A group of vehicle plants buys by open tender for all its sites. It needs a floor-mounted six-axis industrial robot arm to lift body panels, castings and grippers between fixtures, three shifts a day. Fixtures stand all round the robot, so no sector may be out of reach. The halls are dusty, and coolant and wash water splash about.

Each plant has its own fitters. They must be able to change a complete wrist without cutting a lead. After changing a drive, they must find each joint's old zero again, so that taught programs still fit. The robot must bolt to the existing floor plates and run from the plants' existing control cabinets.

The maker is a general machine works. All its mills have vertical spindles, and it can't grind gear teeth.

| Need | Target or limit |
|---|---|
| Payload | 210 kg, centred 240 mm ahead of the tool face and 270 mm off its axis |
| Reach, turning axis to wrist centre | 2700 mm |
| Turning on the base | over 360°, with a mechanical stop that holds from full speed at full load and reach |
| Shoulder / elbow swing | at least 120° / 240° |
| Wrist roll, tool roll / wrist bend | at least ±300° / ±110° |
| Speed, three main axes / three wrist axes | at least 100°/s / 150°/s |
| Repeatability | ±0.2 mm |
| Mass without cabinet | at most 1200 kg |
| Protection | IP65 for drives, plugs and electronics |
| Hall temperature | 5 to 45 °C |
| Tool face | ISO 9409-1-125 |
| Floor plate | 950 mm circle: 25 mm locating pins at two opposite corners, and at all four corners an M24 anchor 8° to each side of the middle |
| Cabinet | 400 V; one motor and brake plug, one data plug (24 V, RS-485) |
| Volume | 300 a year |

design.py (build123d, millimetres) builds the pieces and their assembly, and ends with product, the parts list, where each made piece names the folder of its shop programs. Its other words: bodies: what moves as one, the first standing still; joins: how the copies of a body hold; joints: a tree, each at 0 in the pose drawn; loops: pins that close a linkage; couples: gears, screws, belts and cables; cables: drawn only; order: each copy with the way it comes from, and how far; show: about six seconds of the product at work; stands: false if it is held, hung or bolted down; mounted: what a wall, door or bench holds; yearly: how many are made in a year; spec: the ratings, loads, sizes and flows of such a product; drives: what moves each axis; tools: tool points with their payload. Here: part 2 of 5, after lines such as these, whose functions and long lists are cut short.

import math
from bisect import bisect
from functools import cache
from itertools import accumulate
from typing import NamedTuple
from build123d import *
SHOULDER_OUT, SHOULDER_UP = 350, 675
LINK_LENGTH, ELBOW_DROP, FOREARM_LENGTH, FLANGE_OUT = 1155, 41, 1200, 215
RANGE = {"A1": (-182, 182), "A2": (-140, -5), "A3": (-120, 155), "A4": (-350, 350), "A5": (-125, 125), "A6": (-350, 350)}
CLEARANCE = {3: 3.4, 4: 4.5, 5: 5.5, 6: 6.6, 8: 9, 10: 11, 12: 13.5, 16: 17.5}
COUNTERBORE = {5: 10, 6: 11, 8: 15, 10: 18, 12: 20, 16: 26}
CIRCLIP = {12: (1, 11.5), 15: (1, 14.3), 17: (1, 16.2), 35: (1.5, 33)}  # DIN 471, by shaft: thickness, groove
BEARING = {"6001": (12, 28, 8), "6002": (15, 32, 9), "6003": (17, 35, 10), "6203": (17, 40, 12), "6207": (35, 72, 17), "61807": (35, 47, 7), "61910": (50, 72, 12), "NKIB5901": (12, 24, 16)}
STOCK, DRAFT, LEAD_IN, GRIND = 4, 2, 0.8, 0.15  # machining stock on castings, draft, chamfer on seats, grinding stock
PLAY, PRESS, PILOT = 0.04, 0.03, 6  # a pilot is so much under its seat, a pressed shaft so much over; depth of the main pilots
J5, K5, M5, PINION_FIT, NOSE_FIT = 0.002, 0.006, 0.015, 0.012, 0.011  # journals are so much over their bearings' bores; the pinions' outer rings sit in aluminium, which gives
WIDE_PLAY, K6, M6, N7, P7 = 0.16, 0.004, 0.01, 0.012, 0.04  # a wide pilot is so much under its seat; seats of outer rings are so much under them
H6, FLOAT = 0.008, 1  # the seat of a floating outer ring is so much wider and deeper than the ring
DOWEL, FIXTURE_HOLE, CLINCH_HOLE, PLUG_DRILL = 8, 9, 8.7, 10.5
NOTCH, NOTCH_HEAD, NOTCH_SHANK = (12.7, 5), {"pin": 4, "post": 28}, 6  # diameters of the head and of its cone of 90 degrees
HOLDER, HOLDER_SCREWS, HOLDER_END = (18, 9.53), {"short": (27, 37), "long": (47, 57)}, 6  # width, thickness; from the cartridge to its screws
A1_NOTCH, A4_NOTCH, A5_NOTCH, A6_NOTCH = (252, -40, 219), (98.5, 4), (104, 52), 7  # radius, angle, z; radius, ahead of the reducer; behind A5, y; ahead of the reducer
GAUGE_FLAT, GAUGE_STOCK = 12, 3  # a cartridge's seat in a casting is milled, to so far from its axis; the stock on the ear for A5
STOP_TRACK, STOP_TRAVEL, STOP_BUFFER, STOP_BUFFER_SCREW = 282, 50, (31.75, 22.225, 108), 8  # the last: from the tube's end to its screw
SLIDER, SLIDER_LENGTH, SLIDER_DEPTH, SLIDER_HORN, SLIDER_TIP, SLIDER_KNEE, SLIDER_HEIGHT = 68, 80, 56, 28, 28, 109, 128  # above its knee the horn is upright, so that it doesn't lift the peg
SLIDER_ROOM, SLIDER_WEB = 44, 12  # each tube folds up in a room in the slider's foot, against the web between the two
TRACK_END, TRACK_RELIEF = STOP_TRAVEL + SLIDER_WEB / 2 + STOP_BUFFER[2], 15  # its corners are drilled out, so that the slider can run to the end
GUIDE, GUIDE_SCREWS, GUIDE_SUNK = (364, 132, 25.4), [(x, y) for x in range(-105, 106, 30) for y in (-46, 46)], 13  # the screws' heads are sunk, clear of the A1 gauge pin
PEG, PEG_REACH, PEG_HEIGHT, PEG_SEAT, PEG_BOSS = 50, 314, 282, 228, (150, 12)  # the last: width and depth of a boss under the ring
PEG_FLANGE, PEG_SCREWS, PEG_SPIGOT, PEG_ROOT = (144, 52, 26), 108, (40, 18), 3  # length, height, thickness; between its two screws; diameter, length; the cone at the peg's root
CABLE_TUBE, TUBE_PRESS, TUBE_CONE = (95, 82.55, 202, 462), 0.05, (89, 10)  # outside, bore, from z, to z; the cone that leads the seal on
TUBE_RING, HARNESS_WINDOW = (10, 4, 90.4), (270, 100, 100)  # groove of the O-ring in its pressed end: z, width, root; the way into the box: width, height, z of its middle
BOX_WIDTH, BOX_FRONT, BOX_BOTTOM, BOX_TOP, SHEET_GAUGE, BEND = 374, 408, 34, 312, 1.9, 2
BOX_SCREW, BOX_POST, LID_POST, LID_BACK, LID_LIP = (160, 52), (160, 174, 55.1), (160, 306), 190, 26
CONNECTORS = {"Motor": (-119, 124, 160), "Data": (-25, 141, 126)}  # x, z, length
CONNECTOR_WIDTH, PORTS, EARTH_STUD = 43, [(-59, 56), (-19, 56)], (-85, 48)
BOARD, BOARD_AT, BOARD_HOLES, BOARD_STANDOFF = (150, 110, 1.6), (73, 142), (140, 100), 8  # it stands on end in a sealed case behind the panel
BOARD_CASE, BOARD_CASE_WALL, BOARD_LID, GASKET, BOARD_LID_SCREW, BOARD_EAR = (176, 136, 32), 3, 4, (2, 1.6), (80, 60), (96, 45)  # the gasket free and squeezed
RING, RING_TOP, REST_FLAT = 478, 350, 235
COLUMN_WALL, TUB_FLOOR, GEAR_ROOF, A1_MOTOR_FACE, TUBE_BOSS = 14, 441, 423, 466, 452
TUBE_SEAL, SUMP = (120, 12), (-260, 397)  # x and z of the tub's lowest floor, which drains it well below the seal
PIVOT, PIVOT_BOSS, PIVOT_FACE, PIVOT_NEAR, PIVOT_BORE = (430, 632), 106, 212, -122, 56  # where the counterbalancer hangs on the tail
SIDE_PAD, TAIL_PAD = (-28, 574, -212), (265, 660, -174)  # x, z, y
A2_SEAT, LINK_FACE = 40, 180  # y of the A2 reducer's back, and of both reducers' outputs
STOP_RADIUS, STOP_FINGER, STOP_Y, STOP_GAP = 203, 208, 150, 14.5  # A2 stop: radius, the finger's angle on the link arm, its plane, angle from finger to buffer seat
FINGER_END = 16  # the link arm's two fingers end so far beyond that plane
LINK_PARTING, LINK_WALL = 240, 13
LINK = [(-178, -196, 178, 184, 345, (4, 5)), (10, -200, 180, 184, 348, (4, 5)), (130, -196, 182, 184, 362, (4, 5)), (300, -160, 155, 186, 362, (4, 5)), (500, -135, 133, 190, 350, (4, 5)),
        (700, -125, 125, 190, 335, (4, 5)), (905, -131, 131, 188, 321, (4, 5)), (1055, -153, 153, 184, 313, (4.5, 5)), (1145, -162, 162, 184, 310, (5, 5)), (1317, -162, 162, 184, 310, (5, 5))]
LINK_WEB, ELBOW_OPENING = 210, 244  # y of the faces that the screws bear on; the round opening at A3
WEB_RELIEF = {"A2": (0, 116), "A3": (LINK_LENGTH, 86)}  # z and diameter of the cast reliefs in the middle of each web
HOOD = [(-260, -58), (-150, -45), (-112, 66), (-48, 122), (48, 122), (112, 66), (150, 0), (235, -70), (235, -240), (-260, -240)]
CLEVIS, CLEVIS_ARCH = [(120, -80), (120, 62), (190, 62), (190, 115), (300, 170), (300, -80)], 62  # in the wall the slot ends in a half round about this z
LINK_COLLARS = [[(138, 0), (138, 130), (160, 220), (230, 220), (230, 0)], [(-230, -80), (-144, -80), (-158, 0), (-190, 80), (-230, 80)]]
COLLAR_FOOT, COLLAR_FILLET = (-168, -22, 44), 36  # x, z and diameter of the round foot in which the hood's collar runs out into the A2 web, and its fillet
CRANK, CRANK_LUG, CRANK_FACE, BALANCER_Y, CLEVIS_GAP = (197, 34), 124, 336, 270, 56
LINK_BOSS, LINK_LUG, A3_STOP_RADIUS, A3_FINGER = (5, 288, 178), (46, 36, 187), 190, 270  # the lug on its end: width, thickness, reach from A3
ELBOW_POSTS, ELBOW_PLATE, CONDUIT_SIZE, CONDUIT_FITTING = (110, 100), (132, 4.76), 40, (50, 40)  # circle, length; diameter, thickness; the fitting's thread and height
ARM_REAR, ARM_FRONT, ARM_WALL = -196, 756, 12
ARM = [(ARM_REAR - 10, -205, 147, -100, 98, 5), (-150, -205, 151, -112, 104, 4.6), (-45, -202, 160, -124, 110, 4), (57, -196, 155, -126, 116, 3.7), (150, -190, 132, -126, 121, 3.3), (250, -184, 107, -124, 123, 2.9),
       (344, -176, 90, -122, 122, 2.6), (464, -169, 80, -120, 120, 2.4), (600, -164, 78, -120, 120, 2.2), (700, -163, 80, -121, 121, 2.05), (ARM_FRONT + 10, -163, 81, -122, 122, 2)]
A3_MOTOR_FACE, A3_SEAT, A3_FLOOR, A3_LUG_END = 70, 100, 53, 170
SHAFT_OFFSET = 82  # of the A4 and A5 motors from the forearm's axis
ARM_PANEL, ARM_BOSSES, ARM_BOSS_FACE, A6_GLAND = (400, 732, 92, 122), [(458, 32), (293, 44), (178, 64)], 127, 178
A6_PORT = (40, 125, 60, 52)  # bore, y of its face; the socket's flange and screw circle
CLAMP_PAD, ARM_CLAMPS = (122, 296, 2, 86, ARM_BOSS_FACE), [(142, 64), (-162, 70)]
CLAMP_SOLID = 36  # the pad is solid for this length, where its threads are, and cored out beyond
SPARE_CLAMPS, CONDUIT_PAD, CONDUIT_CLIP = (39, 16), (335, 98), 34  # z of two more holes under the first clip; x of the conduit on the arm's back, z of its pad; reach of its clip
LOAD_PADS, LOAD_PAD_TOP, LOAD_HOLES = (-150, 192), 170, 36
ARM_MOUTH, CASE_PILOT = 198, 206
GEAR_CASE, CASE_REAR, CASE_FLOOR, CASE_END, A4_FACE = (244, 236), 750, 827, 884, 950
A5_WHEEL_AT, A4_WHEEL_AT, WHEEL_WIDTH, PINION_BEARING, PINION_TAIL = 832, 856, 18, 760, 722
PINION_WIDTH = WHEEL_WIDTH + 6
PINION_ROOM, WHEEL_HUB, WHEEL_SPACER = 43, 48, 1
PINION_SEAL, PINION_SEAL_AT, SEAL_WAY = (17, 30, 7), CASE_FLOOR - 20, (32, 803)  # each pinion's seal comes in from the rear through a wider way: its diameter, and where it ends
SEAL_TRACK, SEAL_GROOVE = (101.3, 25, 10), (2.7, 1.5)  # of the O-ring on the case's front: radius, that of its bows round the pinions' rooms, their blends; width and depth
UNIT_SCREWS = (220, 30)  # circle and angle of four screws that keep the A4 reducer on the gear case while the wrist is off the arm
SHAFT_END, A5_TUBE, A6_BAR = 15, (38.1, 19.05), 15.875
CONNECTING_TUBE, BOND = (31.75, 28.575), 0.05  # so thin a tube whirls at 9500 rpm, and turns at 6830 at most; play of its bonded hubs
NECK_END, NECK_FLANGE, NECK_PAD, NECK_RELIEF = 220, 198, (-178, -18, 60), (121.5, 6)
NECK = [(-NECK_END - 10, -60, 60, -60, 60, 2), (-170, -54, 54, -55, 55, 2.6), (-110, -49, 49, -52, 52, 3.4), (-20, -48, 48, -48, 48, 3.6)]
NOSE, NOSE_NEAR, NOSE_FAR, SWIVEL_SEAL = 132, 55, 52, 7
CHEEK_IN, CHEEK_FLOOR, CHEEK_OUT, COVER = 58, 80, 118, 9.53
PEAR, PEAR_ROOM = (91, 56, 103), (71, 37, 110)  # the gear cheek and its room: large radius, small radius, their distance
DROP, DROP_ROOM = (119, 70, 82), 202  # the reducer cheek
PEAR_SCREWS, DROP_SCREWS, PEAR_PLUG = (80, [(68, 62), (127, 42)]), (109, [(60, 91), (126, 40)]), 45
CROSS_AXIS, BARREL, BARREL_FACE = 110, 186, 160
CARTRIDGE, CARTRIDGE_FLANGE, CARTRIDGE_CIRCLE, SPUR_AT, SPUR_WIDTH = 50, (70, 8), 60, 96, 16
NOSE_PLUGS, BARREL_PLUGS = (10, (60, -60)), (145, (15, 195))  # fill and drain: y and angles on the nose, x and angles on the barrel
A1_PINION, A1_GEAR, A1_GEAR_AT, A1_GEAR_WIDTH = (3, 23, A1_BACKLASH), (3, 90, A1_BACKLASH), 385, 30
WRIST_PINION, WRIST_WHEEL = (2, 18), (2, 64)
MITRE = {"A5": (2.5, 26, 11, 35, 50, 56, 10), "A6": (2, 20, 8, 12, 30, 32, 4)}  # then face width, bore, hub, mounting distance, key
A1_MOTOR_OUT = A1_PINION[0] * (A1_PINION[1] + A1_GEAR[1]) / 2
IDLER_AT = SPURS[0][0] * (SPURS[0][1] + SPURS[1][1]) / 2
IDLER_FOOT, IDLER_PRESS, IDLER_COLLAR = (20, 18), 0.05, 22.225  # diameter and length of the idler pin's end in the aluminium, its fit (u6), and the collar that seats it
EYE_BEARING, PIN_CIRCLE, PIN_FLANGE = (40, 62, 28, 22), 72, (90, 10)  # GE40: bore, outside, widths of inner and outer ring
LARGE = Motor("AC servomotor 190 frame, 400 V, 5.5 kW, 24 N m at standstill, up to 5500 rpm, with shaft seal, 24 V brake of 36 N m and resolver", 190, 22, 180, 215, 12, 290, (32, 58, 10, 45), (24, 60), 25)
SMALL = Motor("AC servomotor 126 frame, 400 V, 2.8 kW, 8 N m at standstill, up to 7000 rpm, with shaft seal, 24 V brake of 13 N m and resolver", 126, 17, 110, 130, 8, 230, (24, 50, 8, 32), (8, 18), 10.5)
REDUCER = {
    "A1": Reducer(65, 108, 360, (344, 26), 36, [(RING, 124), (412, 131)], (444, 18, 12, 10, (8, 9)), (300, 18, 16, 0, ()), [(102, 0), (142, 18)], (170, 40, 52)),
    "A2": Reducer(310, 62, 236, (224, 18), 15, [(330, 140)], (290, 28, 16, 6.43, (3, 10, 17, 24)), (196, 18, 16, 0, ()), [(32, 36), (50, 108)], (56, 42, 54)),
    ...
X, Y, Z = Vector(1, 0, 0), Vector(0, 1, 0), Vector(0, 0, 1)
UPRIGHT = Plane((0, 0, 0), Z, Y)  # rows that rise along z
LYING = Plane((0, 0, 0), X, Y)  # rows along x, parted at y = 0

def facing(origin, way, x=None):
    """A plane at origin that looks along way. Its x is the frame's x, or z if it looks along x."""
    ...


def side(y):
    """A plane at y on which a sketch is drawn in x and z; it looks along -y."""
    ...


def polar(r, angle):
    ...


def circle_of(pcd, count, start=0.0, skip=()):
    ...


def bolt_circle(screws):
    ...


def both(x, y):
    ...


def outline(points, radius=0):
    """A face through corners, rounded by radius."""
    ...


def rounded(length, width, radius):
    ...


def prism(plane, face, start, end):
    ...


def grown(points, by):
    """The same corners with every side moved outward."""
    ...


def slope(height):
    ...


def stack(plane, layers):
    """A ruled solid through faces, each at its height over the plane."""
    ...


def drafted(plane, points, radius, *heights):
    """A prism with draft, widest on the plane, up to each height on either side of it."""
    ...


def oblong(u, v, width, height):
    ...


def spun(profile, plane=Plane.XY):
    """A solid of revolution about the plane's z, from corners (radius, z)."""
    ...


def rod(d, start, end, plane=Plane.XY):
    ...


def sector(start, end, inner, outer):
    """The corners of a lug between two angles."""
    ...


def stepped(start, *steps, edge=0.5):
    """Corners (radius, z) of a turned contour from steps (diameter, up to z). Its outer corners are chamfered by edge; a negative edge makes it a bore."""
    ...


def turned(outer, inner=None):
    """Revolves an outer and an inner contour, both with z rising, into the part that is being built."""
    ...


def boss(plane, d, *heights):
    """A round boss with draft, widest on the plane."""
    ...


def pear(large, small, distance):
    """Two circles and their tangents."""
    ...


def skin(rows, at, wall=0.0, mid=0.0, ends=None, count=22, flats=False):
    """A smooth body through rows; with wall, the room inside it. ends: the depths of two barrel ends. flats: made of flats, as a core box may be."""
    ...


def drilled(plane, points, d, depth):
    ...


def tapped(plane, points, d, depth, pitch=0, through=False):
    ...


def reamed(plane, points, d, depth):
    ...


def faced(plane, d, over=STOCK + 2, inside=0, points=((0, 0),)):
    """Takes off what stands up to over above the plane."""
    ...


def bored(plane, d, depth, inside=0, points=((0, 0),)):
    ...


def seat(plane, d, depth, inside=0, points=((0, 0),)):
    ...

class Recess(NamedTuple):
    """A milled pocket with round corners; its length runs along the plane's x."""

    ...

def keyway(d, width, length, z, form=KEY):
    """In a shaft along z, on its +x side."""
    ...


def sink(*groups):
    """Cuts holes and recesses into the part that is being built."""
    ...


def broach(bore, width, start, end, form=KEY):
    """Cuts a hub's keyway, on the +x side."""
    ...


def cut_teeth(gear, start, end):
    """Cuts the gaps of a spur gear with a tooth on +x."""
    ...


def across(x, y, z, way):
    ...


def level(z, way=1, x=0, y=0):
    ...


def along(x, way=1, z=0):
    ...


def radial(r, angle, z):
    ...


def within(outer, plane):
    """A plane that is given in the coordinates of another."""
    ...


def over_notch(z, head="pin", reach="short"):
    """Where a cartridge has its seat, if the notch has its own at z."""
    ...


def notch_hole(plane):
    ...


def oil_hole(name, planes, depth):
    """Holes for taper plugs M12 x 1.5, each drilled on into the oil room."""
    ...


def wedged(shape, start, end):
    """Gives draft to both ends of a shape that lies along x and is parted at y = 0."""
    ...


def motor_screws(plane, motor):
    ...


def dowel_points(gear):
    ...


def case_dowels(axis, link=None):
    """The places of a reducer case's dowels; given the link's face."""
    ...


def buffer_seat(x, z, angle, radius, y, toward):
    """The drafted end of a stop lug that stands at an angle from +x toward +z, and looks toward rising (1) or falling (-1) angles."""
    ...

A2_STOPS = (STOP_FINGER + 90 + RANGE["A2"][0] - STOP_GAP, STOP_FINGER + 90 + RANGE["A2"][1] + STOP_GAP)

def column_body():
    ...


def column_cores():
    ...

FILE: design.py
def column_cuts():
    first, second, foot, roof = REDUCER["A1"], REDUCER["A2"], level(RING_TOP, -1), level(GEAR_ROOF + 2, -1)
    pad, inside, back = level(A1_MOTOR_FACE, x=A1_MOTOR_OUT), across(-SHOULDER_OUT, 0, SHOULDER_UP, -1), across(-SHOULDER_OUT, A2_SEAT, SHOULDER_UP, 1)
    pivot, cap, rim = across(PIVOT[0], PIVOT_FACE, PIVOT[1], 1), across(PIVOT[0], PIVOT_NEAR, PIVOT[1], -1), back.offset(104 - A2_SEAT)
    return {"oil plugs": tapped(level(TUB_FLOOR), [(20, -95), (36, 82)], 8, TUB_FLOOR - GEAR_ROOF, 1, True),
            "sump drains": drilled(level(SUMP[1] - 30, -1), [(SUMP[0], -45), (SUMP[0], 45)], 12, 32),
            "drain holes": drilled(level(528), [(x, y) for x in (305, 335) for y in (-60, -20, 20, 60)], FIXTURE_HOLE, 86),
            "clamp holes": drilled(across(0, 140, 0, 1), [(x, -z) for z, row in ((600, range(100, 301, 50)), (555, range(150, 251, 50))) for x in row], FIXTURE_HOLE, 30),
            "head hole": drilled(across(-180, 120, 572, 1), [(0, 0)], FIXTURE_HOLE, 35), "pocket hole": drilled(across(-180, -STOCK, 572, -1), [(0, 0)], FIXTURE_HOLE, 25),
            "foot": faced(foot, RING + 20, 6.5, 400), "A1 seat": seat(foot, first.case[-1][0], 8, 400), "A1 screws": tapped(foot, bolt_circle(first.case_screws), 12, 24),
            "A1 dowels": case_dowels("A1", foot), "A2 dowel": case_dowels("A2", back),
            "A1 motor pad": Recess(pad.offset(22), LARGE.flange + 10, LARGE.flange + 10, 20, 22), "A1 motor seat": seat(pad, LARGE.pilot, 5, 92), "A1 motor screws": motor_screws(pad, LARGE),
            "tube face": faced(roof, TUBE_SEAL[0] + 8, 2.5, CABLE_TUBE[0] + 8), "tube seal": seat(roof, TUBE_SEAL[0], TUBE_SEAL[1] + 0.5, CABLE_TUBE[0] + 8),
            "A2 motor face": faced(inside, second.case_screws[0] + 28, STOCK + 0.5), "A2 motor seat": seat(inside, LARGE.pilot, 5), "A2 motor screws": motor_screws(inside, LARGE),
            "A2 input": bored(inside.offset(-5), 60, A2_SEAT + STOCK - 4), "A2 screws": drilled(inside, bolt_circle(second.case_screws), CLEARANCE[16], A2_SEAT + STOCK + 1),
            "cap face": faced(cap, PIVOT_BORE + 10, 7, 40), "cap seat": seat(cap, PIVOT_BORE, 20, 40),
            "A2 rim": faced(rim, second.case[0][0] + 12, 12, 316), "A2 seat": seat(rim, second.case[0][0], 104 - A2_SEAT, 316), "A2 floor": faced(back, 320, STOCK + 0.5, 60),
            "pivot face": faced(pivot, PIVOT_BOSS - 10, REST_FLAT + 0.5 - PIVOT_FACE, 36), "pivot seat": seat(pivot, PIVOT_BORE, 62, 36), "pivot screws": tapped(pivot, circle_of(PIN_CIRCLE, 4, 45), 8, 18),
            "front buffer": tapped(buffer_seat(-SHOULDER_OUT, SHOULDER_UP, A2_STOPS[0], STOP_RADIUS, STOP_Y, 1), [(0, 0)], 8, 16),
            "rear buffer": tapped(buffer_seat(-SHOULDER_OUT, SHOULDER_UP, A2_STOPS[1], STOP_RADIUS, STOP_Y, -1), [(0, 0)], 8, 16),
            "side pad": tapped(side(SIDE_PAD[2]), [(SIDE_PAD[0] + x, SIDE_PAD[1]) for x in (-15, 15)], 12, 30, through=True),
            "tail pad": tapped(side(TAIL_PAD[2]), [(TAIL_PAD[0], TAIL_PAD[1] + z) for z in (-9, 9)], 6, 10)}


def make_column():
    with BuildPart() as column:
        add(column_body())
        add(column_cores(), mode=Mode.SUBTRACT)
        sink(*column_cuts().values())
    return column.part


# ---------------------------------------------------------------- link arm
def spoke(angle, inner, outer, width):
    u, v = polar(1, angle)
    return [(u * r - v * w, v * r + u * w) for r, w in ((inner, -width / 2), (outer, -width / 2), (outer, width / 2), (inner, width / 2))]


def crank_lug():
    return boss(across(CRANK[0], LINK_PARTING, CRANK[1], 1), CRANK_LUG + 4, 200 - LINK_PARTING, CRANK_FACE + STOCK - LINK_PARTING)


@cache
def link_body():
    with BuildPart() as link:
        add(skin(LINK, UPRIGHT, mid=LINK_PARTING, ends=(178, 162), count=44))
        features = [crank_lug(), drafted(side(200), oblong(*LINK_BOSS[:2], 112, 42), 19, 200 - LINK_BOSS[2])]  # the second is a pad for the user's hose clamp
        features.append(drafted(side(LINK_PARTING), oblong(0, LINK_LENGTH + LINK_LUG[2] - 35, LINK_LUG[0], 70), 12, -LINK_LUG[1] / 2, LINK_LUG[1] / 2))
        for z, gear, angle, radius in ((0, REDUCER["A2"], STOP_FINGER, STOP_RADIUS), (LINK_LENGTH, REDUCER["A3"], A3_FINGER, A3_STOP_RADIUS)):
            at = across(0, LINK_PARTING, z, -1)
            features.append(boss(at.offset(LINK_PARTING - LINK_WEB), gear.output + 36, LINK_WEB - LINK_FACE + PILOT + STOCK))  # pad for the reducer
            features += [drafted(at, spoke(angle, radius - 50, radius + 26, 56), 8, LINK_PARTING - 174), drafted(at.offset(40), spoke(angle, radius - 20, radius + 22, 47), 8, LINK_PARTING - 40 - STOP_Y + FINGER_END)]  # finger that meets the buffers
        add(features)
        add([boss(across(0, 150, z, 1), d + 2, LINK_FACE + 5 - 150) for z, d in WEB_RELIEF.values()], mode=Mode.SUBTRACT)
    return link.part


@cache
def link_prints():
    parting = side(LINK_PARTING)
    return [drafted(parting, HOOD, 25, LINK_PARTING - LINK_WEB - STOCK, -170), drafted(parting, CLEVIS, 15, -2 - CLEVIS_GAP),
            boss(across(0, LINK_PARTING, LINK_LENGTH, 1), ELBOW_OPENING + 5, 120)]


def collar_foot():
    (x, z, d), run = COLLAR_FOOT, COLLAR_FILLET + 1
    with BuildPart() as foot:
        with BuildSketch(Plane.XZ) as profile:
            Polygon((0, -STOCK), (d / 2 + run, -STOCK), (d / 2 + run, 0), (d / 2, 0), (d / 2, run), (0, run), align=None)
            fillet(profile.vertices().sort_by_distance((d / 2, 0))[0], COLLAR_FILLET)
        revolve(axis=Axis.Z)
    return across(x, LINK_WEB + STOCK - 1, z, 1) * foot.part & link_body()


@cache
def link_core():
    hood, clevis, elbow = link_prints()
    with BuildPart() as core:
        add(skin(LINK, UPRIGHT, LINK_WALL, LINK_PARTING, (178, 162), 44))
        add([rod(d, 150, LINK_WEB + STOCK, across(0, 0, z, 1)) for z, d in ((0, 420), (LINK_LENGTH, 340))], mode=Mode.SUBTRACT)  # the webs that the screws clamp
        add([prism(side(0), outline(corners, 12), -400, -150) for corners in LINK_COLLARS], mode=Mode.SUBTRACT)
        add([hood, elbow, *(boss(across(0, LINK_PARTING, z, -1), d + 2, LINK_PARTING - LINK_WEB + 5) for z, d in WEB_RELIEF.values())])
        add([crank_lug(), collar_foot()], mode=Mode.SUBTRACT)
        add([clevis, prism(Plane((0, LINK_PARTING + CLEVIS_GAP / 2 + 1, CLEVIS_ARCH - 30), Z, X), rounded(CLEVIS_GAP + 62, CLEVIS_GAP + 2, CLEVIS_GAP / 2 + 1), 128, 220)])
    return core.part


def link_cuts():
    crank, cuts = across(CRANK[0], CRANK_FACE, CRANK[1], 1), {}
    for axis, (z, relief) in WEB_RELIEF.items():
        gear, pad, web = REDUCER[axis], across(0, LINK_FACE - PILOT, z, -1), across(0, LINK_WEB, z, 1)
        cuts |= {f"{axis} fixture holes": drilled(web.offset(-5), circle_of(relief - 24, 4, 45), FIXTURE_HOLE, LINK_WEB - LINK_FACE - 9),
                 f"{axis} pad": faced(pad, gear.output + 37, STOCK + 0.5, relief), f"{axis} seat": seat(pad, gear.output, PILOT, relief), f"{axis} dowel": reamed(pad.offset(-PILOT), dowel_points(gear)[:1], DOWEL, 14),
                 f"{axis} web": faced(web, gear.output_screws[0] + 28, STOCK + 0.5, relief), f"{axis} screws": drilled(web, bolt_circle(gear.output_screws), CLEARANCE[16], LINK_WEB - LINK_FACE + 1)}
    for axis, angle, notch in (("A2", STOP_FINGER, "pin"), ("A3", A3_FINGER, "post")):  # a long cartridge reaches through each stop finger
        at = within(across(0, STOP_Y, WEB_RELIEF[axis][0], -1), radial(over_notch(REDUCER[axis].case[0][0] / 2, notch, "long"), angle, 0))
        flat = Plane(at.origin + at.z_dir * GAUGE_FLAT - Y * FINGER_END, at.y_dir, -Y)
        cuts |= {f"{axis} gauge seat": Recess(flat, 80, 2 * GAUGE_FLAT, 10, FINGER_END + GAUGE_FLAT), f"{axis} gauge way": drilled(at, [(0, 0)], 7, 39), f"{axis} gauge": tapped(at, [(0, 0)], 8, 14, 1)}
    inner_cheek = crank.offset(LINK_PARTING - CRANK_FACE)
    return cuts | {"crank face": faced(crank, CRANK_LUG, 12), "crank seat": seat(crank, EYE_BEARING[0] + 6, 42), "crank pin": bored(inner_cheek, EYE_BEARING[0], 30),
                   "crank screws": tapped(crank, circle_of(PIN_CIRCLE, 4, 45), 8, 18), "clamp screw": tapped(side(LINK_BOSS[2]), [LINK_BOSS[:2]], 8, 12),
                   "elbow posts": tapped(across(0, LINK_WEB, LINK_LENGTH, 1), circle_of(ELBOW_POSTS[0], 3, 30), 8, 14)}


def make_link_arm():
    with BuildPart() as link:
        add(link_body())
        add(link_core(), mode=Mode.SUBTRACT)
        sink(*link_cuts().values())
    return link.part


def elbow_flat():
    with BuildSketch(mode=Mode.PRIVATE) as flat:
        Circle(ELBOW_PLATE[0] / 2)
        Circle(CONDUIT_FITTING[0] / 2 + 0.25, mode=Mode.SUBTRACT)
        with PolarLocations(ELBOW_POSTS[0] / 2, 3, 30):
            Circle(CLEARANCE[8] / 2, mode=Mode.SUBTRACT)
    return flat.face()


def make_conduit_plate():
    with BuildPart() as plate:
        extrude(elbow_flat(), ELBOW_PLATE[1], dir=Z)
    return plate.part


# ---------------------------------------------------------------- arm
A3_STOPS = (RANGE["A3"][1] - 180 + STOP_GAP + 1, RANGE["A3"][0] + 180 - STOP_GAP - 1)


def clamp_pad(start=0):
    rear, front, low, high, _ = CLAMP_PAD
    return [(rear + start, low), (front - 60, low), (front, low + 34), (front, high), (rear + start, high)]


@cache
def arm_body():
    parting, gear = side(0), REDUCER["A3"]
    start, end, height, face = ARM_PANEL
    with BuildPart() as arm:
        add(wedged(skin(ARM, LYING), ARM_REAR - 6, ARM_FRONT + 6))
        features = [drafted(side(80), oblong((start + end) / 2, -ELBOW_DROP, end - start, height), 22, 80 - face),
                    drafted(parting, clamp_pad(), 16, -CLAMP_PAD[4]),
                    boss(parting, gear.case[1][0] + 12, A3_SEAT + STOCK), drafted(parting, sector(*A3_STOPS, 162, 222), 8, A3_LUG_END)]
        features += [boss(across(x, 90 * way, -ELBOW_DROP, way), d, ARM_BOSS_FACE - 90) for x, d in ARM_BOSSES for way in (1, -1) if way > 0 or x != A6_GLAND]
        features += [boss(across(ARM_CLAMPS[1][0], 70 * way, ARM_CLAMPS[1][1], way), 30, CLAMP_PAD[4] - 70) for way in (1, -1)]
        features += [stack(parting, [(h, outline(oblong(x, LOAD_PAD_TOP - 40, 46 - 2 * slope(h), 80), 5)) for h in (-58, 0, 58)]) for x in LOAD_PADS]
        features.append(stack(parting, [(h, outline(oblong(CONDUIT_PAD[0] + CONDUIT_CLIP / 2, CONDUIT_PAD[1] - 20, 64 - 2 * slope(h), 40), 5)) for h in (-14, 0, 14)]))
        add(features)
        add([drafted(side(140), oblong(0, 0, LARGE.flange + 22, LARGE.flange + 22), 26, 140 - A3_MOTOR_FACE - STOCK), boss(across(0, -175, 0, 1), gear.case[1][0] + 9, 175 - A3_SEAT - STOCK), boss(across(0, 90, 0, -1), LARGE.pilot - 6, 28),
             boss(across(0, -A3_SEAT - 10, 0, 1), gear.case[0][0] - 5, A3_SEAT + 10 - A3_FLOOR - STOCK)], mode=Mode.SUBTRACT)
    return arm.part


@cache
def arm_prints():
    spigots = [rod(ARM_MOUTH, -60, 80, along(ARM_FRONT, 1, -ELBOW_DROP)), *(rod(SMALL.pilot - 10, -60, 80, along(ARM_REAR, -1, z - ELBOW_DROP)) for z in (SHAFT_OFFSET, -SHAFT_OFFSET))]
    return [wedged(spigot, ARM_REAR - 70, ARM_FRONT + 70) for spigot in spigots]


@cache
def arm_core():
    with BuildPart() as core:
        add(skin(ARM, LYING, ARM_WALL))
        add([prism(Plane.YZ, rounded(400, 600, 10), *ends) for ends in ((ARM_REAR - 20, ARM_REAR + 26), (ARM_FRONT - 35, ARM_FRONT + 20))]
            + [prism(side(0), rounded(LARGE.flange + 44, LARGE.flange + 44, 40), -200, 19 - A3_MOTOR_FACE), rod(REDUCER["A3"].case[1][0] + 22, A3_FLOOR - 16, 200, side(0))], mode=Mode.SUBTRACT)
        add([*arm_prints(), drafted(side(0), grown(clamp_pad(CLAMP_SOLID), -ARM_WALL), 8, ARM_WALL - CLAMP_PAD[4])])
    return core.part


def arm_cuts():
    gear, motor, pad = REDUCER["A3"], across(0, A3_MOTOR_FACE, 0, 1), side(-A3_SEAT)
    front, rear, port, cuts = along(ARM_FRONT, 1, -ELBOW_DROP), along(ARM_REAR, -1, -ELBOW_DROP), across(A6_GLAND, A6_PORT[1], -ELBOW_DROP, 1), {}
    for name, way in (("near", 1), ("far", -1)):
        cuts[f"{name} bosses"] = tapped(across(0, ARM_BOSS_FACE * way, -ELBOW_DROP, way), [(x, 0) for x, _ in ARM_BOSSES[:2]], 8, 26, through=True)
        cuts[f"{name} fixture hole"] = drilled(across(ARM_CLAMPS[1][0], CLAMP_PAD[4] * way, ARM_CLAMPS[1][1], way), [(0, 0)], 5, 48)
    for axis, z in (("A4", SHAFT_OFFSET), ("A5", -SHAFT_OFFSET)):
        at = along(ARM_REAR, -1, z - ELBOW_DROP)
        cuts |= {f"{axis} motor seat": seat(at, SMALL.pilot, 5, SMALL.pilot - 10), f"{axis} motor screws": motor_screws(at, SMALL)}
    return cuts | {"air ports": tapped(rear.offset(8), [(0, -22), (0, 22)], 8, 35, 1, True),
                   "motor pad": Recess(motor.offset(STOCK + 1), LARGE.flange + 10, LARGE.flange + 10, 22, STOCK + 1), "motor seat": seat(motor, LARGE.pilot, 5, LARGE.pilot - 8), "motor screws": motor_screws(motor, LARGE)._replace(through=True),
                   "input way": bored(motor.offset(-7), 60, 13),
                   "reducer pad": faced(pad, gear.case[1][0] + 3, STOCK + 0.5, 244), "reducer seat": seat(pad, gear.case[0][0], A3_SEAT - A3_FLOOR, 244), "reducer floor": faced(side(-A3_FLOOR), 248, STOCK + 0.5),
                   "reducer screws": tapped(pad, bolt_circle(gear.case_screws), 12, 29), "reducer dowel": case_dowels("A3", pad), "seal seat": seat(side(-A3_FLOOR), 62, 8.5), "seal way": bored(side(8.5 - A3_FLOOR), 54, 9),
                   "front": faced(front, GEAR_CASE[0] + 16, 6, ARM_MOUTH), "wrist seat": seat(front, CASE_PILOT, ARM_FRONT - CASE_REAR + 1, ARM_MOUTH),
                   "wrist screws": tapped(front, bolt_circle(REDUCER["A4"].case_screws), 10, 25), "wrist dowel": reamed(front, [(0, 112)], DOWEL, 14),
                   "rear": faced(along(ARM_REAR, -1, -29), 410, 6),
                   "port face": faced(port, A6_PORT[2] + 6, 2.5), "port": bored(port, A6_PORT[0], 22), "port screws": tapped(port, circle_of(A6_PORT[3], 3, 90), 4, 8),
                   "spare holes": tapped(across(0, CLAMP_PAD[4], 0, 1), [(ARM_CLAMPS[0][0], -z) for z in SPARE_CLAMPS], 6, 10),
                   "conduit screw": tapped(level(CONDUIT_PAD[1]), [(CONDUIT_PAD[0] + CONDUIT_CLIP, 0)], 6, 12),
                   "clamp screws": tapped(across(0, CLAMP_PAD[4], 0, 1), [(x, -z) for x, z in ARM_CLAMPS], 6, 12),
                   "load screws": tapped(level(LOAD_PAD_TOP), [(x, y) for x in LOAD_PADS for y in (-LOAD_HOLES, LOAD_HOLES)], 12, 20),
                   "lower buffer": tapped(buffer_seat(0, 0, A3_STOPS[0], A3_STOP_RADIUS, -STOP_Y, -1), [(0, 0)], 8, 16),
                   "upper buffer": tapped(buffer_seat(0, 0, A3_STOPS[1], A3_STOP_RADIUS, -STOP_Y, 1), [(0, 0)], 8, 16)}


def make_arm():
    with BuildPart() as arm:
        add(arm_body())
        add(arm_core(), mode=Mode.SUBTRACT)
        sink(*arm_cuts().values())
    return arm.part

# ---------------------------------------------------------------- wrist body and swivel housing
NECK_BACK = A4_FACE - FOREARM_LENGTH  # x of the A4 reducer's output
TUBE_BEARING = -MITRE["A5"][5]  # x of the front face of the A5 tube's bearing
A5_DOWELS = [polar(REDUCER["A5"].output_screws[0] / 2, angle) for angle in (40, 120, 240, 320)]  # between the screws, whose friction alone wouldn't carry the peak torque
A4_DOWELS = circle_of(REDUCER["A4"].output_screws[0], 4)
A6_DOWELS = [polar(REDUCER["A6"].output_screws[0] / 2, angle) for angle in (0, 150)]  # unevenly, so that the flange fits in one position only


@cache
def wrist_body():
    with BuildPart() as wrist:
        add(skin(NECK, LYING, count=10))
        flange = [(0, NECK_BACK - 12), (NECK_FLANGE / 2, NECK_BACK - 12), (NECK_FLANGE / 2, NECK_BACK + 10), (84, -NECK_END), (82, 7 - NECK_END), (0, 7 - NECK_END)]
        add(wedged(spun(flange, along(0)), NECK_BACK - 9.8, 5.5 - NECK_END))
        add(boss(side(0), NOSE, -NOSE_NEAR - STOCK, NOSE_FAR + STOCK))
        add(drafted(side(0), oblong(*NECK_PAD[:2], 46, 34), 6, -NECK_PAD[2]))
        add(boss(across(-A5_NOTCH[0], 40, 0, 1), 22, A5_NOTCH[1] + 3 - 40))
    return wrist.part


@cache
def wrist_prints():
    return [wedged(rod(66, NECK_BACK - 70, -20, along(0)), NECK_BACK - 62, 0), boss(side(0), 66, -NOSE_NEAR - 40, NOSE_FAR + 40)]


@cache
def wrist_core():
    with BuildPart() as core:
        add([*wrist_prints(), spun([(0, NECK_BACK + 20), (32, NECK_BACK + 20), (38, NECK_BACK + 30), (38, TUBE_BEARING - 40), (32, TUBE_BEARING - 30), (0, TUBE_BEARING - 30)], along(0))])
    return core.part


def wrist_cuts():
    back, near, far, (_, outer, width) = along(NECK_BACK - 4, -1), across(0, NOSE_NEAR, 0, 1), side(-NOSE_FAR), BEARING["61910"]
    near_notch, far_notch = across(-A5_NOTCH[0], A5_NOTCH[1], 0, 1), across(NECK_BACK + A4_NOTCH[1], -A4_NOTCH[0], 0, -1)
    return {"back": faced(back, NECK_FLANGE + 2, 6, 66), "reducer seat": seat(back, REDUCER["A4"].output, 4, 66),
            "pinion way": bored(along(NECK_BACK, -1), 70, -NECK_BACK - 20, 66), "bearing seat": seat(along(NECK_BACK, -1), BEARING["6207"][1] - K6, TUBE_BEARING - NECK_BACK, 70),
            "flange screws": drilled(along(NECK_BACK, -1), bolt_circle(REDUCER["A4"].output_screws), CLEARANCE[10], -NECK_BACK - NECK_END + 5),
            "near face": faced(near, NOSE, STOCK + 0.5, 58), "near seat": seat(near, outer - K6, width + SWIVEL_SEAL, 58),
            "far face": faced(far, REDUCER["A5"].output + 4, STOCK + 0.5, 58), "far seat": seat(far, REDUCER["A5"].pilot, NOSE_FAR - 20, 58),
            "far screws": tapped(far, bolt_circle(REDUCER["A5"].output_screws), 10, 23), "dowels": reamed(far, A5_DOWELS, DOWEL, 14),
            "flange dowels": reamed(along(NECK_BACK, -1), A4_DOWELS, DOWEL, 14), **oil_hole("oil", [within(side(0), radial(NOSE / 2, angle, -NOSE_PLUGS[0])) for angle in NOSE_PLUGS[1]], 38),
            "near notch face": faced(near_notch, 23, 3.5), "near notch": notch_hole(near_notch), "far notch face": faced(far_notch, 14, 1), "far notch": notch_hole(far_notch)}


def make_wrist_body():
    with BuildPart() as wrist:
        add(wrist_body())
        add(wrist_core(), mode=Mode.SUBTRACT)
        sink(*wrist_cuts().values())
        add(along(-NECK_END) * ring(NECK_RELIEF[0], NECK_FLANGE + 20, 0, NECK_RELIEF[1]), mode=Mode.SUBTRACT)  # back-faced for the screws' heads
    return wrist.part


def cheek(shape, way, start, end, taper=1):
    large, small, distance = shape
    return stack(across(0, 0, 0, way), [(h, pear(large - taper * slope(h - start), small - taper * slope(h - start), distance)) for h in (start, end)])


def rim_screws(pattern, angles):
    radius, sides = pattern
    return [polar(radius, a) for a in angles] + [(x, z * way) for x, z in sides for way in (1, -1)]


PEAR_HOLES, DROP_HOLES = rim_screws(PEAR_SCREWS, (100, 140, 180, 220, 260)), rim_screws(DROP_SCREWS, (104, 155, 205, 256))


@cache
def swivel_body():
    bridge = [(CROSS_AXIS - 37, 0), (CROSS_AXIS - 33, 19), (CROSS_AXIS - 8, 44), (BARREL_FACE - 12, 52), (BARREL_FACE - 12, -52), (CROSS_AXIS - 8, -44), (CROSS_AXIS - 33, -19)]
    outside = across(0, -CHEEK_OUT - 10, 0, 1)
    with BuildPart() as swivel:
        add([cheek(PEAR, 1, CHEEK_IN, CHEEK_OUT + STOCK), cheek(DROP, -1, CHEEK_IN, CHEEK_OUT + STOCK), prism(side(0), outline(bridge, 12), -CHEEK_IN - 2, CHEEK_IN + 2),
             wedged(spun([(0, 100), (40, 104), (BARREL / 2, 138), (BARREL / 2, BARREL_FACE + 10), (0, BARREL_FACE + 10)], along(0)), 0, BARREL_FACE + 5.8)])
        add(drafted(across(0, CHEEK_IN, 0, 1), oblong(7 - A5_NOTCH[0], 0, 38, 24), 10, over_notch(A5_NOTCH[1]) + GAUGE_STOCK - CHEEK_IN))  # ear of the gauge cartridge
        add([cheek(PEAR_ROOM, 1, CHEEK_FLOOR + 3, CHEEK_OUT + 10, -1), boss(outside, REDUCER["A5"].case[0][0] - 4, CHEEK_OUT + 10 - CHEEK_IN + 1), boss(outside, DROP_ROOM - 5, 29),
             boss(outside.shift_origin(outside.origin + X * 123), 34, 58)], mode=Mode.SUBTRACT)  # the last evens out the wall
    return swivel.part


def swivel_prints():
    """The room between the cheeks and beyond them, and the two ends of the mitre gears' room."""
    reach = DROP[0] + 30
    return [drafted(side(0), [(-reach, -reach), (BARREL_FACE - 20, -reach), (BARREL_FACE - 20, reach), (-reach, reach)], 5, -CHEEK_IN, CHEEK_IN),
            wedged(rod(140, BARREL_FACE - 14, BARREL_FACE + 50, along(0)), 0, BARREL_FACE + 42), boss(across(CROSS_AXIS, 40, 0, 1), 46, CHEEK_OUT - 50)]


def swivel_core():
    with BuildPart() as core:
        add([*swivel_prints()[1:], rod(42, CROSS_AXIS, BARREL_FACE, along(0)), rod(46, -44, 40, across(CROSS_AXIS, 0, 0, 1))])
    return core.part


def swivel_cuts():
    near, floor, far, front = across(0, CHEEK_OUT, 0, 1), across(0, CHEEK_FLOOR, 0, 1), side(-CHEEK_OUT), along(BARREL_FACE)
    fifth, sixth, shafts = REDUCER["A5"], REDUCER["A6"], [(0, 0), (CROSS_AXIS, 0)]
    flange = side(-NOSE_FAR - fifth.case[0][1])
    return {"near rim": faced(near, 2 * PEAR[0] + 76, STOCK + 0.5, points=[(34, 0)]), "near screws": tapped(near, PEAR_HOLES, 6, 16),
            "cartridge faces": faced(floor, CARTRIDGE_FLANGE[0] + 2, 3.5, points=shafts), "idler face": faced(floor, 28, 3.5, points=[(IDLER_AT, 0)]),
            "rear cartridge": seat(floor, CARTRIDGE, CHEEK_FLOOR - CHEEK_IN + 1), "front cartridge": seat(floor, CARTRIDGE, CHEEK_FLOOR - 5, 42, shafts[1:]),
            "cartridge screws": tapped(floor, [(x + u, v) for x, _ in shafts for u, v in circle_of(CARTRIDGE_CIRCLE, 4, 45)], 5, 12), "idler pin": seat(floor, IDLER_FOOT[0], IDLER_FOOT[1] + 0.5, points=[(IDLER_AT, 0)]),
            "far rim": faced(far, 2 * DROP[0] + 42, STOCK + 0.5, 110, [(17, 0)]), "far screws": tapped(far, DROP_HOLES, 6, 16),
            "fixture holes": drilled(across(0, -CHEEK_IN, 0, 1), DROP_HOLES[1:3] + DROP_HOLES[4:6], 5, CHEEK_OUT - CHEEK_IN - 16),  # four of the cover's holes go through the cheek
            "A5 room": bored(far, DROP_ROOM, CHEEK_OUT - NOSE_FAR - fifth.case[0][1], 154), "A5 seat": seat(flange, fifth.case[0][0], fifth.case[0][1] + NOSE_FAR - CHEEK_IN + 1, 154),
            "A5 screws": tapped(flange, bolt_circle(fifth.case_screws), 8, 24),
            "front": faced(front, BARREL + 2, 6, 140), "A6 seat": seat(front, sixth.case[0][0], 18.5, 42), "A6 input": bored(front.offset(-18.5), 48, BARREL_FACE - 18.5 - CROSS_AXIS, 42),
            "A6 screws": tapped(front, bolt_circle(sixth.case_screws), 8, 20)._replace(spare=2), **oil_hole("oil", [within(along(0), radial(BARREL / 2, angle, BARREL_PLUGS[0])) for angle in BARREL_PLUGS[1]], 72),
            "A6 dowel": case_dowels("A6", front), "ear": Recess(facing((-A5_NOTCH[0] - 1, over_notch(A5_NOTCH[1]) + GAUGE_STOCK, 0), Y, Z), 44, 2 * GAUGE_FLAT + 2, 8, GAUGE_STOCK),
            "gauge": tapped(across(-A5_NOTCH[0], over_notch(A5_NOTCH[1]), 0, 1), [(0, 0)], 8, over_notch(A5_NOTCH[1]) - CHEEK_IN, 1, True)}


def make_swivel_housing():
    with BuildPart() as swivel:
        add(swivel_body())
        add(swivel_core(), mode=Mode.SUBTRACT)
        sink(*swivel_cuts().values())
    return swivel.part


# ---------------------------------------------------------------- A1: gears, cable tube and stop
def tip(gear):
    return gear[0] * (gear[1] + 2)


def grooved(contour, d, start):
    """A shaft's contour with the groove of a circlip whose working face is at start; a negative start puts the clip below it."""
    (thick, root), z = CIRCLIP[d], abs(start)
    low, high = (z - thick - 0.1, z) if start < 0 else (z, z + thick + 0.1)
    k = next(i for i, (_, at) in enumerate(contour) if at > low)
    return [*contour[:k], (contour[k][0], low), (root / 2, low), (root / 2, high), (contour[k][0], high), *contour[k:]]


def ring_groove(contour, z, width, root):
    k = next(i for i, (_, at) in enumerate(contour) if at > z)
    return [*contour[:k], (contour[k][0], z), (root / 2, z), (root / 2, z + width), (contour[k][0], z + width), *contour[k:]]


def stud(d, pitch, length):
    """The contour of a threaded end, from z = -length up to its shoulder at 0, with a relief of two pitches."""
    root = d / 2 - 0.8 * pitch
    return [(root, -length), (d / 2, 0.8 * pitch - length), (d / 2, -2 * pitch), (root, -2 * pitch), (root, 0)]


A1_SLEEVE, A1_SLEEVE_SCREWS = 140, (122, 8, 8, 0, ())
A1_PINION_LENGTH = A1_MOTOR_FACE - 4 - A1_GEAR_AT + 1
RING_GEAR = stepped(0, (tip(A1_GEAR), A1_GEAR_WIDTH), edge=0.8), stepped(0, (A1_SLEEVE, 4), (102, A1_GEAR_WIDTH - 9), (200, A1_GEAR_WIDTH), edge=-0.6)
A1_PINION_SHAPE = stepped(0, (tip(A1_PINION), A1_GEAR_WIDTH + 2), (52, A1_PINION_LENGTH), edge=0.8), stepped(0, (LARGE.shaft[0], A1_PINION_LENGTH), edge=-0.6)


def ring_gear_holes():
    return drilled(level(A1_GEAR_WIDTH - 9), bolt_circle(A1_SLEEVE_SCREWS), CLEARANCE[8], A1_GEAR_WIDTH - 12)


def make_a1_ring_gear():
    with BuildPart() as gear:
        turned(*RING_GEAR)
        sink(ring_gear_holes())
        cut_teeth(A1_GEAR, 0, A1_GEAR_WIDTH)
    return gear.part


def keyed_gear(shape, gear, width, key):
    with BuildPart() as wheel:
        turned(*shape)
        broach(2 * min(r for r, _ in shape[1]), key, 0, shape[0][-1][1])
        cut_teeth(gear, 0, width)
    return wheel.part


def make_a1_pinion():
    return keyed_gear(A1_PINION_SHAPE, A1_PINION, A1_GEAR_WIDTH + 2, LARGE.shaft[2])


def plain(outer, inner=None, *cuts):
    """A turned piece with its holes and keyways."""
    with BuildPart() as piece:
        turned(outer, inner)
        if cuts:
            sink(*cuts)
    return piece.part


def tapered(contour, d, length):
    """A shaft's contour whose upper end runs out in a cone of this length to the diameter d."""
    (r, _), (_, end) = contour[-2:]
    return [*contour[:-2], (r, end - length), (d / 2, end)]


CABLE_TUBE_LENGTH = CABLE_TUBE[3] - CABLE_TUBE[2]
CABLE_TUBE_SHAPE = ring_groove(tapered(stepped(0, (CABLE_TUBE[0] + TUBE_PRESS, CABLE_TUBE_LENGTH), edge=1), *TUBE_CONE), *TUBE_RING), stepped(0, (CABLE_TUBE[1], CABLE_TUBE_LENGTH), edge=-2)
PEG_SHAPE = [*stepped(-PEG_SPIGOT[1], (PEG_SPIGOT[0] - WIDE_PLAY, 0), (PEG_FLANGE[0], PEG_FLANGE[2]), edge=LEAD_IN),
             (PEG / 2 + PEG_ROOT, PEG_FLANGE[2]), (PEG / 2, PEG_FLANGE[2] + PEG_ROOT), (PEG / 2, PEG_REACH - PEG_SEAT - 5), (PEG / 2 - 5, PEG_REACH - PEG_SEAT)]
PEG_HOLES = circle_of(PEG_SCREWS, 2, 90)
PEG_CUTS = {"counterbores": bored(level(PEG_FLANGE[2]), COUNTERBORE[16], 16, points=PEG_HOLES), "screws": drilled(level(0, -1), PEG_HOLES, CLEARANCE[16], PEG_FLANGE[2] + 1)}
STOP_BUFFER_SHAPE = [stepped(0, (d, STOP_BUFFER[2]), edge=edge) for d, edge in zip(STOP_BUFFER, (0.5, -0.5))]
STOP_BUFFER_HOLE = drilled(along(STOP_BUFFER[0] / 2, 1, STOP_BUFFER_SCREW), [(0, 0)], CLEARANCE[6], STOP_BUFFER[0] + 1)
SLIDER_FOOT = SLIDER - 0.3, SLIDER_DEPTH - 0.2
SLIDER_FLANKS = [Recess(across(0, way * SLIDER_FOOT[0] / 2, SLIDER_FOOT[1] + 55, way), SLIDER_LENGTH + 30, 110, 12, (SLIDER_FOOT[0] - SLIDER_HORN) / 2) for way in (1, -1)]
SLIDER_ROOMS = [Recess(level(0, -1, way * (SLIDER_WEB + SLIDER_ROOM + 2) / 2), SLIDER_ROOM + 2, SLIDER_ROOM, 6, SLIDER_ROOM) for way in (1, -1)]
GUIDE_SLOT = 2 * TRACK_END + 2, SLIDER_HORN + 2
GUIDE_CUTS = {"screws": drilled(level(GUIDE[2]), GUIDE_SCREWS, CLEARANCE[12], GUIDE[2] + 1), "counterbores": bored(level(GUIDE[2]), COUNTERBORE[12], GUIDE_SUNK, points=GUIDE_SCREWS),
              "lid posts": tapped(level(GUIDE[2], y=STOP_TRACK), both(*LID_POST)[2:], 6, GUIDE[2], through=True)}


def make_cable_tube():
    return plain(*CABLE_TUBE_SHAPE)


def make_stop_peg():
    with BuildPart() as peg:
        turned(PEG_SHAPE)
        Box(PEG_FLANGE[1], 2 * PEG_FLANGE[0], 2 * PEG_REACH, mode=Mode.INTERSECT)
        sink(*PEG_CUTS.values())
    return peg.part


def make_stop_buffer():
    return plain(*STOP_BUFFER_SHAPE, STOP_BUFFER_HOLE)


def slider_blank():
    half = [(SLIDER_LENGTH / 2, 0), (SLIDER_LENGTH / 2, SLIDER_FOOT[1]), (SLIDER_TIP / 2, SLIDER_KNEE), (SLIDER_TIP / 2, SLIDER_HEIGHT)]
    with BuildSketch(mode=Mode.PRIVATE) as profile:
        Polygon(*half, *((-x, z) for x, z in half[::-1]), align=None)
        fillet([v for v in profile.vertices() if abs(v.Y - SLIDER_KNEE) < 0.1], 12)
        fillet([v for v in profile.vertices() if abs(v.Y - SLIDER_KNEE) > 5], 2)
    return prism(side(0), profile.face(), -SLIDER_FOOT[0] / 2, SLIDER_FOOT[0] / 2)


def make_stop_slider():
    with BuildPart() as slider:
        add(slider_blank())
        sink(*SLIDER_FLANKS, *SLIDER_ROOMS)
    return slider.part


def guide_flat():
    with BuildSketch(mode=Mode.PRIVATE) as flat:
        RectangleRounded(*GUIDE[:2], 8)
        RectangleRounded(*GUIDE_SLOT, 3, mode=Mode.SUBTRACT)
    return flat.face()


def make_stop_guide():
    with BuildPart() as guide:
        extrude(guide_flat(), GUIDE[2], dir=Z)
        sink(*GUIDE_CUTS.values())
    return guide.part


# ---------------------------------------------------------------- mastering: notches, and the holders of three cartridges
def notch_shape(head):
    return stepped(-NOTCH_SHANK, (DOWEL + 0.02, 0), (NOTCH[0], NOTCH_HEAD[head]), edge=0.4)


def notch(head):
    top, mouth = NOTCH_HEAD[head], NOTCH[1] / 2
    with BuildPart() as pin:
        revolve(Plane.XZ * outline([(0, -NOTCH_SHANK), *notch_shape(head), (mouth, top), (0, top - mouth)]), Axis.Z)
    return pin.part


def make_notch_pin():
    return notch("pin")


def make_notch_post():
    return notch("post")


def holder_flat(kind, play=0.0):
    """The cartridge stands on the origin."""
    front, rear = HOLDER[0] / 2, HOLDER_SCREWS[kind][1] + HOLDER_END
    return Pos((rear - front) / 2, 0) * rounded(front + rear + play, HOLDER[0] + play, 3)


def holder_cuts(kind):
    top = level(HOLDER[1])
    return [drilled(top, [(x, 0) for x in HOLDER_SCREWS[kind]], CLEARANCE[5], HOLDER[1] + 1), tapped(top, [(0, 0)], 8, HOLDER[1], 1, True)]


def holder(kind):
    with BuildPart() as strip:
        extrude(holder_flat(kind), HOLDER[1], dir=Z)
        sink(*holder_cuts(kind))
    return strip.part


def make_short_holder():
    return holder("short")


def make_long_holder():
    return holder("long")


# ---------------------------------------------------------------- connection box and resolver board
LID_UNDER, LID_SCREWS, LID_LIP_WIDTH, LID_ARC = BOX_TOP - SHEET_GAUGE, [(x, BOX_TOP - 16) for x in (-150, 0, 150)], 350, RING / 2 + 3
BOX_SIDE = [(356, BOX_BOTTOM), (262, 160), (262, LID_UNDER)]  # -y, z of the sides' rear edge, clear of the base and the peg
CONNECTOR_SCREWS = [(x + u, z + v) for x, z, length in CONNECTORS.values() for u, v in both(16, length / 2 - 7)]
BOARD_STUDS, BOX_SCREWS = [(BOARD_AT[0] + v, BOARD_AT[1] + u) for u, v in both(*BOARD_EAR)], [*both(*BOX_SCREW)[:2], *both(*BOX_POST[:2])[:2]]
BOX_HOLES = [(CLEARANCE[6], [*LID_SCREWS, *BOX_SCREWS]), (CLEARANCE[4], CONNECTOR_SCREWS), (4, BOARD_STUDS), (CLEARANCE[8], [EARTH_STUD]), (25, PORTS)]
BOX_WINDOWS = [(x, z, 33, length - 46) for x, z, length in CONNECTORS.values()]


def make_connection_box():
    with BuildPart() as box:
        with BuildSketch(level(BOX_BOTTOM)):
            with Locations((0, 200 - BOX_FRONT)):
                RectangleRounded(BOX_WIDTH, 400, BEND + SHEET_GAUGE)
                RectangleRounded(BOX_WIDTH - 2 * SHEET_GAUGE, 400 - 2 * SHEET_GAUGE, BEND, mode=Mode.SUBTRACT)
        extrude(amount=LID_UNDER - BOX_BOTTOM)
        add(prism(Plane.YZ, outline([(-BOX_FRONT - 5, BOX_BOTTOM), *((-y, z) for y, z in BOX_SIDE), (-BOX_FRONT - 5, LID_UNDER)]), -200, 200), mode=Mode.INTERSECT)
        with BuildSketch(side(-BOX_FRONT)):
            for d, points in BOX_HOLES:
                with Locations(points):
                    Circle(d / 2)
            for x, z, width, height in BOX_WINDOWS:
                with Locations((x, z)):
                    RectangleRounded(width, height, 3)
        extrude(amount=-SHEET_GAUGE, mode=Mode.SUBTRACT)
    return box.part


def lid_corners():
    meets = math.sqrt(LID_ARC**2 - LID_BACK**2)
    half = [(LID_LIP_WIDTH / 2, -BOX_FRONT), (LID_LIP_WIDTH / 2, 10 - BOX_FRONT), (BOX_WIDTH / 2, 10 - BOX_FRONT), (BOX_WIDTH / 2, -LID_BACK), (meets, -LID_BACK)]
    return half + [(-x, y) for x, y in half[::-1]]


def make_box_lid():
    front = SHEET_GAUGE - BOX_FRONT
    with BuildPart() as lid:
        with BuildSketch(Plane.YZ):
            with Locations((front + 200, BOX_TOP - 200)):
                RectangleRounded(400, 400, BEND + SHEET_GAUGE)
                RectangleRounded(400 - 2 * SHEET_GAUGE, 400 - 2 * SHEET_GAUGE, BEND, mode=Mode.SUBTRACT)
        extrude(amount=BOX_WIDTH, both=True)
        add(prism(Plane.XY, outline(lid_corners()), BOX_TOP - LID_LIP, BOX_TOP + 1), mode=Mode.INTERSECT)
        add(rod(2 * LID_ARC, 0, BOX_TOP + 1), mode=Mode.SUBTRACT)
        sink(drilled(level(BOX_TOP), both(*LID_POST)[2:], CLEARANCE[6], 3), drilled(side(front), LID_SCREWS, CLINCH_HOLE, 3))
    return lid.part


def make_resolver_board():
    with BuildPart() as board:
        with BuildSketch():
            Rectangle(*BOARD[:2])
            with GridLocations(*BOARD_HOLES, 2, 2):
                Circle(1.6, mode=Mode.SUBTRACT)
        extrude(amount=BOARD[2])
    return board.part


# ---------------------------------------------------------------- wrist drive: gear case, shafts and gears, all along z
CASE_LENGTH, CASE_DEPTH = CASE_END - CASE_REAR, CASE_END - CASE_FLOOR
GEAR_CASE_SHAPE = ([*stepped(0, (CASE_PILOT - WIDE_PLAY, ARM_FRONT - CASE_REAR), (GEAR_CASE[0], 30))[:5], (GEAR_CASE[0] / 2, 28), (GEAR_CASE[1] / 2, CASE_LENGTH - 0.5), (GEAR_CASE[1] / 2 - 0.5, CASE_LENGTH)],
                   stepped(0, (SMALL.pilot, 5), (50, CASE_LENGTH - CASE_DEPTH), (REDUCER["A4"].case[-1][0], CASE_LENGTH), edge=-LEAD_IN))


def gear_case_cuts():
    pinions, floor, bolts = circle_of(2 * SHAFT_OFFSET, 2), level(CASE_LENGTH - CASE_DEPTH), bolt_circle(REDUCER["A4"].case_screws)
    (_, front, front_width), (_, rear, rear_width) = BEARING["6203"], BEARING["6003"]
    joint, wall = level(ARM_FRONT - CASE_REAR, -1), lambda angle, z=CASE_LENGTH - 28: radial(GEAR_CASE[0] / 2 - (z - 28) / 27, angle, z)
    return {"pinion rooms": bored(level(CASE_LENGTH), PINION_ROOM, CASE_DEPTH, points=pinions), "front bearings": seat(floor, front - N7, front_width, points=pinions),
            "shaft ways": bored(floor.offset(-front_width), PINION_SEAL[1], CASE_FLOOR - front_width - PINION_BEARING - rear_width + 1, points=pinions),
            "seal ways": bored(level(PINION_BEARING + rear_width - CASE_REAR, -1), SEAL_WAY[0], SEAL_WAY[1] - PINION_BEARING - rear_width, points=pinions),
            "seal seats": seat(level(SEAL_WAY[1] - CASE_REAR, -1), PINION_SEAL[1], PINION_SEAL[2], points=pinions),
            "rear bearings": seat(level(0, -1), rear - N7, PINION_BEARING - CASE_REAR + rear_width, points=pinions), "motor screws": motor_screws(level(0, -1), SMALL),
            "screws, front half": drilled(level(CASE_LENGTH), bolts, CLEARANCE[10], 66), "screws, rear half": drilled(joint, bolts, CLEARANCE[10], 66), "dowel": reamed(joint, [(0, -112)], DOWEL, 14),
            "unit screws": tapped(level(CASE_LENGTH), unit_screws(), 6, 18), "reducer dowel": case_dowels("A4", level(CASE_LENGTH)),
            "fill plug": tapped(wall(60), [(0, 0)], 12, 23, 1.5, True), "drain plug": tapped(wall(120), [(0, 0)], 12, 23, 1.5, True)}


def unit_screws():
    return both(*polar(UNIT_SCREWS[0] / 2, UNIT_SCREWS[1]))


def seal_track(out=0.0):
    """The O-ring's middle line, or one so far outside it. It bows out round both pinions' rooms, so that it lies on metal all round."""
    radius, bow, blend = SEAL_TRACK
    with BuildSketch(mode=Mode.PRIVATE) as track:
        Circle(radius + out)
        with Locations(circle_of(2 * SHAFT_OFFSET, 2)):
            Circle(bow + out)
        fillet([v for v in track.vertices() if abs(v.Y) > 1], blend - out)
    return track.face()


def make_wrist_gear_case():
    width, depth = SEAL_GROOVE
    with BuildPart() as case:
        turned(*GEAR_CASE_SHAPE)
        sink(*gear_case_cuts().values())
        with BuildSketch(level(CASE_LENGTH)):
            add(seal_track(width / 2))
            add(seal_track(-width / 2), mode=Mode.SUBTRACT)
        extrude(amount=-depth, mode=Mode.SUBTRACT)
    return case.part


def pinion_shape(wheel_at):
    journal, start = BEARING["6003"][0], wheel_at - 2 - PINION_TAIL
    return grooved(stepped(0, (SHAFT_END - 0.02, 34), (journal + PINION_FIT, CASE_FLOOR - PINION_TAIL), (22, start), (tip(WRIST_PINION), start + PINION_WIDTH)), journal, PINION_TAIL - PINION_BEARING)


PINION_KEY = keyway(SHAFT_END, 5, 20, 14)


def pinion(wheel_at):
    shape = pinion_shape(wheel_at)
    with BuildPart() as shaft:
        turned(shape)
        sink(PINION_KEY)
        cut_teeth(WRIST_PINION, shape[-1][1] - PINION_WIDTH, shape[-1][1])
    return shaft.part


def make_a4_pinion():
    return pinion(A4_WHEEL_AT)


def make_a5_pinion():
    return pinion(A5_WHEEL_AT)


A4_SLEEVE, A4_SLEEVE_SCREWS = 80, (66, 6, 5, 0, ())
# The 6207 in the wrist body locates the A5 tube; the tube's rear bearing floats in the A4 wheel.
A4_WHEEL_SHAPE = stepped(0, (tip(WRIST_WHEEL), WHEEL_WIDTH + 3)), stepped(0, (BEARING["61807"][1] + H6, BEARING["61807"][2] + FLOAT), (43, WHEEL_WIDTH), (A4_SLEEVE, WHEEL_WIDTH + 3), edge=-0.4)
A4_WHEEL_HOLES = drilled(level(0, -1), bolt_circle(A4_SLEEVE_SCREWS), CLEARANCE[5], WHEEL_WIDTH + 1)
A5_WHEEL_LENGTH, TUBE_SEAT = A4_WHEEL_AT - WHEEL_SPACER - A5_WHEEL_AT, 34.99  # the wheel is a press fit, so that its key doesn't hammer
A5_WHEEL_SHAPE = stepped(0, (tip(WRIST_WHEEL), WHEEL_WIDTH), (WHEEL_HUB, A5_WHEEL_LENGTH)), stepped(0, (TUBE_SEAT - PRESS, A5_WHEEL_LENGTH), edge=-0.5)


def make_a4_wheel():
    with BuildPart() as wheel:
        turned(*A4_WHEEL_SHAPE)
        sink(A4_WHEEL_HOLES)
        cut_teeth(WRIST_WHEEL, 0, WHEEL_WIDTH + 3)
    return wheel.part


def make_a5_wheel():
    return keyed_gear(A5_WHEEL_SHAPE, WRIST_WHEEL, WHEEL_WIDTH, 10)


# A connecting shaft: a hub that two set screws fix to the motor, a tube, and a hub that slides on the pinion's key as the arm warms
HUB_AT, HUB_SEAT, HUB_GRIP, PINION_HUB_AT = 10, 42, 20, PINION_TAIL - 30
MOTOR_HUB_SHAPE = stepped(0, (40, HUB_SEAT + HUB_GRIP), edge=1), stepped(0, (SMALL.shaft[0], HUB_SEAT), (CONNECTING_TUBE[0] + BOND, HUB_SEAT + HUB_GRIP), edge=-0.5)
MOTOR_HUB_SCREWS = tapped(along(-20, -1), [(z, 0) for z in (10, HUB_SEAT - 11)], 6, 8.5, through=True)
PINION_HUB_SHAPE = stepped(0, (CONNECTING_TUBE[1] - BOND, HUB_GRIP), (CONNECTING_TUBE[0], HUB_GRIP + 4), (26, 60)), stepped(0, (SHAFT_END, 60), edge=-1)
CONNECTING_AT = ARM_REAR + HUB_AT + HUB_SEAT
CONNECTING_SHAPE = [stepped(0, (d, PINION_HUB_AT + HUB_GRIP - CONNECTING_AT), edge=edge) for d, edge in zip(CONNECTING_TUBE, (0.3, -0.3))]
NOSE_BEARING, NOSE_SHIM = BEARING["NKIB5901"], 1  # needles take the A6 mitre gear's 380 N, and a row of balls locates its shaft both ways; the shim sets its play
TUBE_AT = A5_WHEEL_AT - 4.5
TUBE_LENGTH, TUBE_COLLAR = FOREARM_LENGTH - MITRE["A6"][5] - NOSE_SHIM - TUBE_AT, FOREARM_LENGTH + TUBE_BEARING - BEARING["6207"][2]
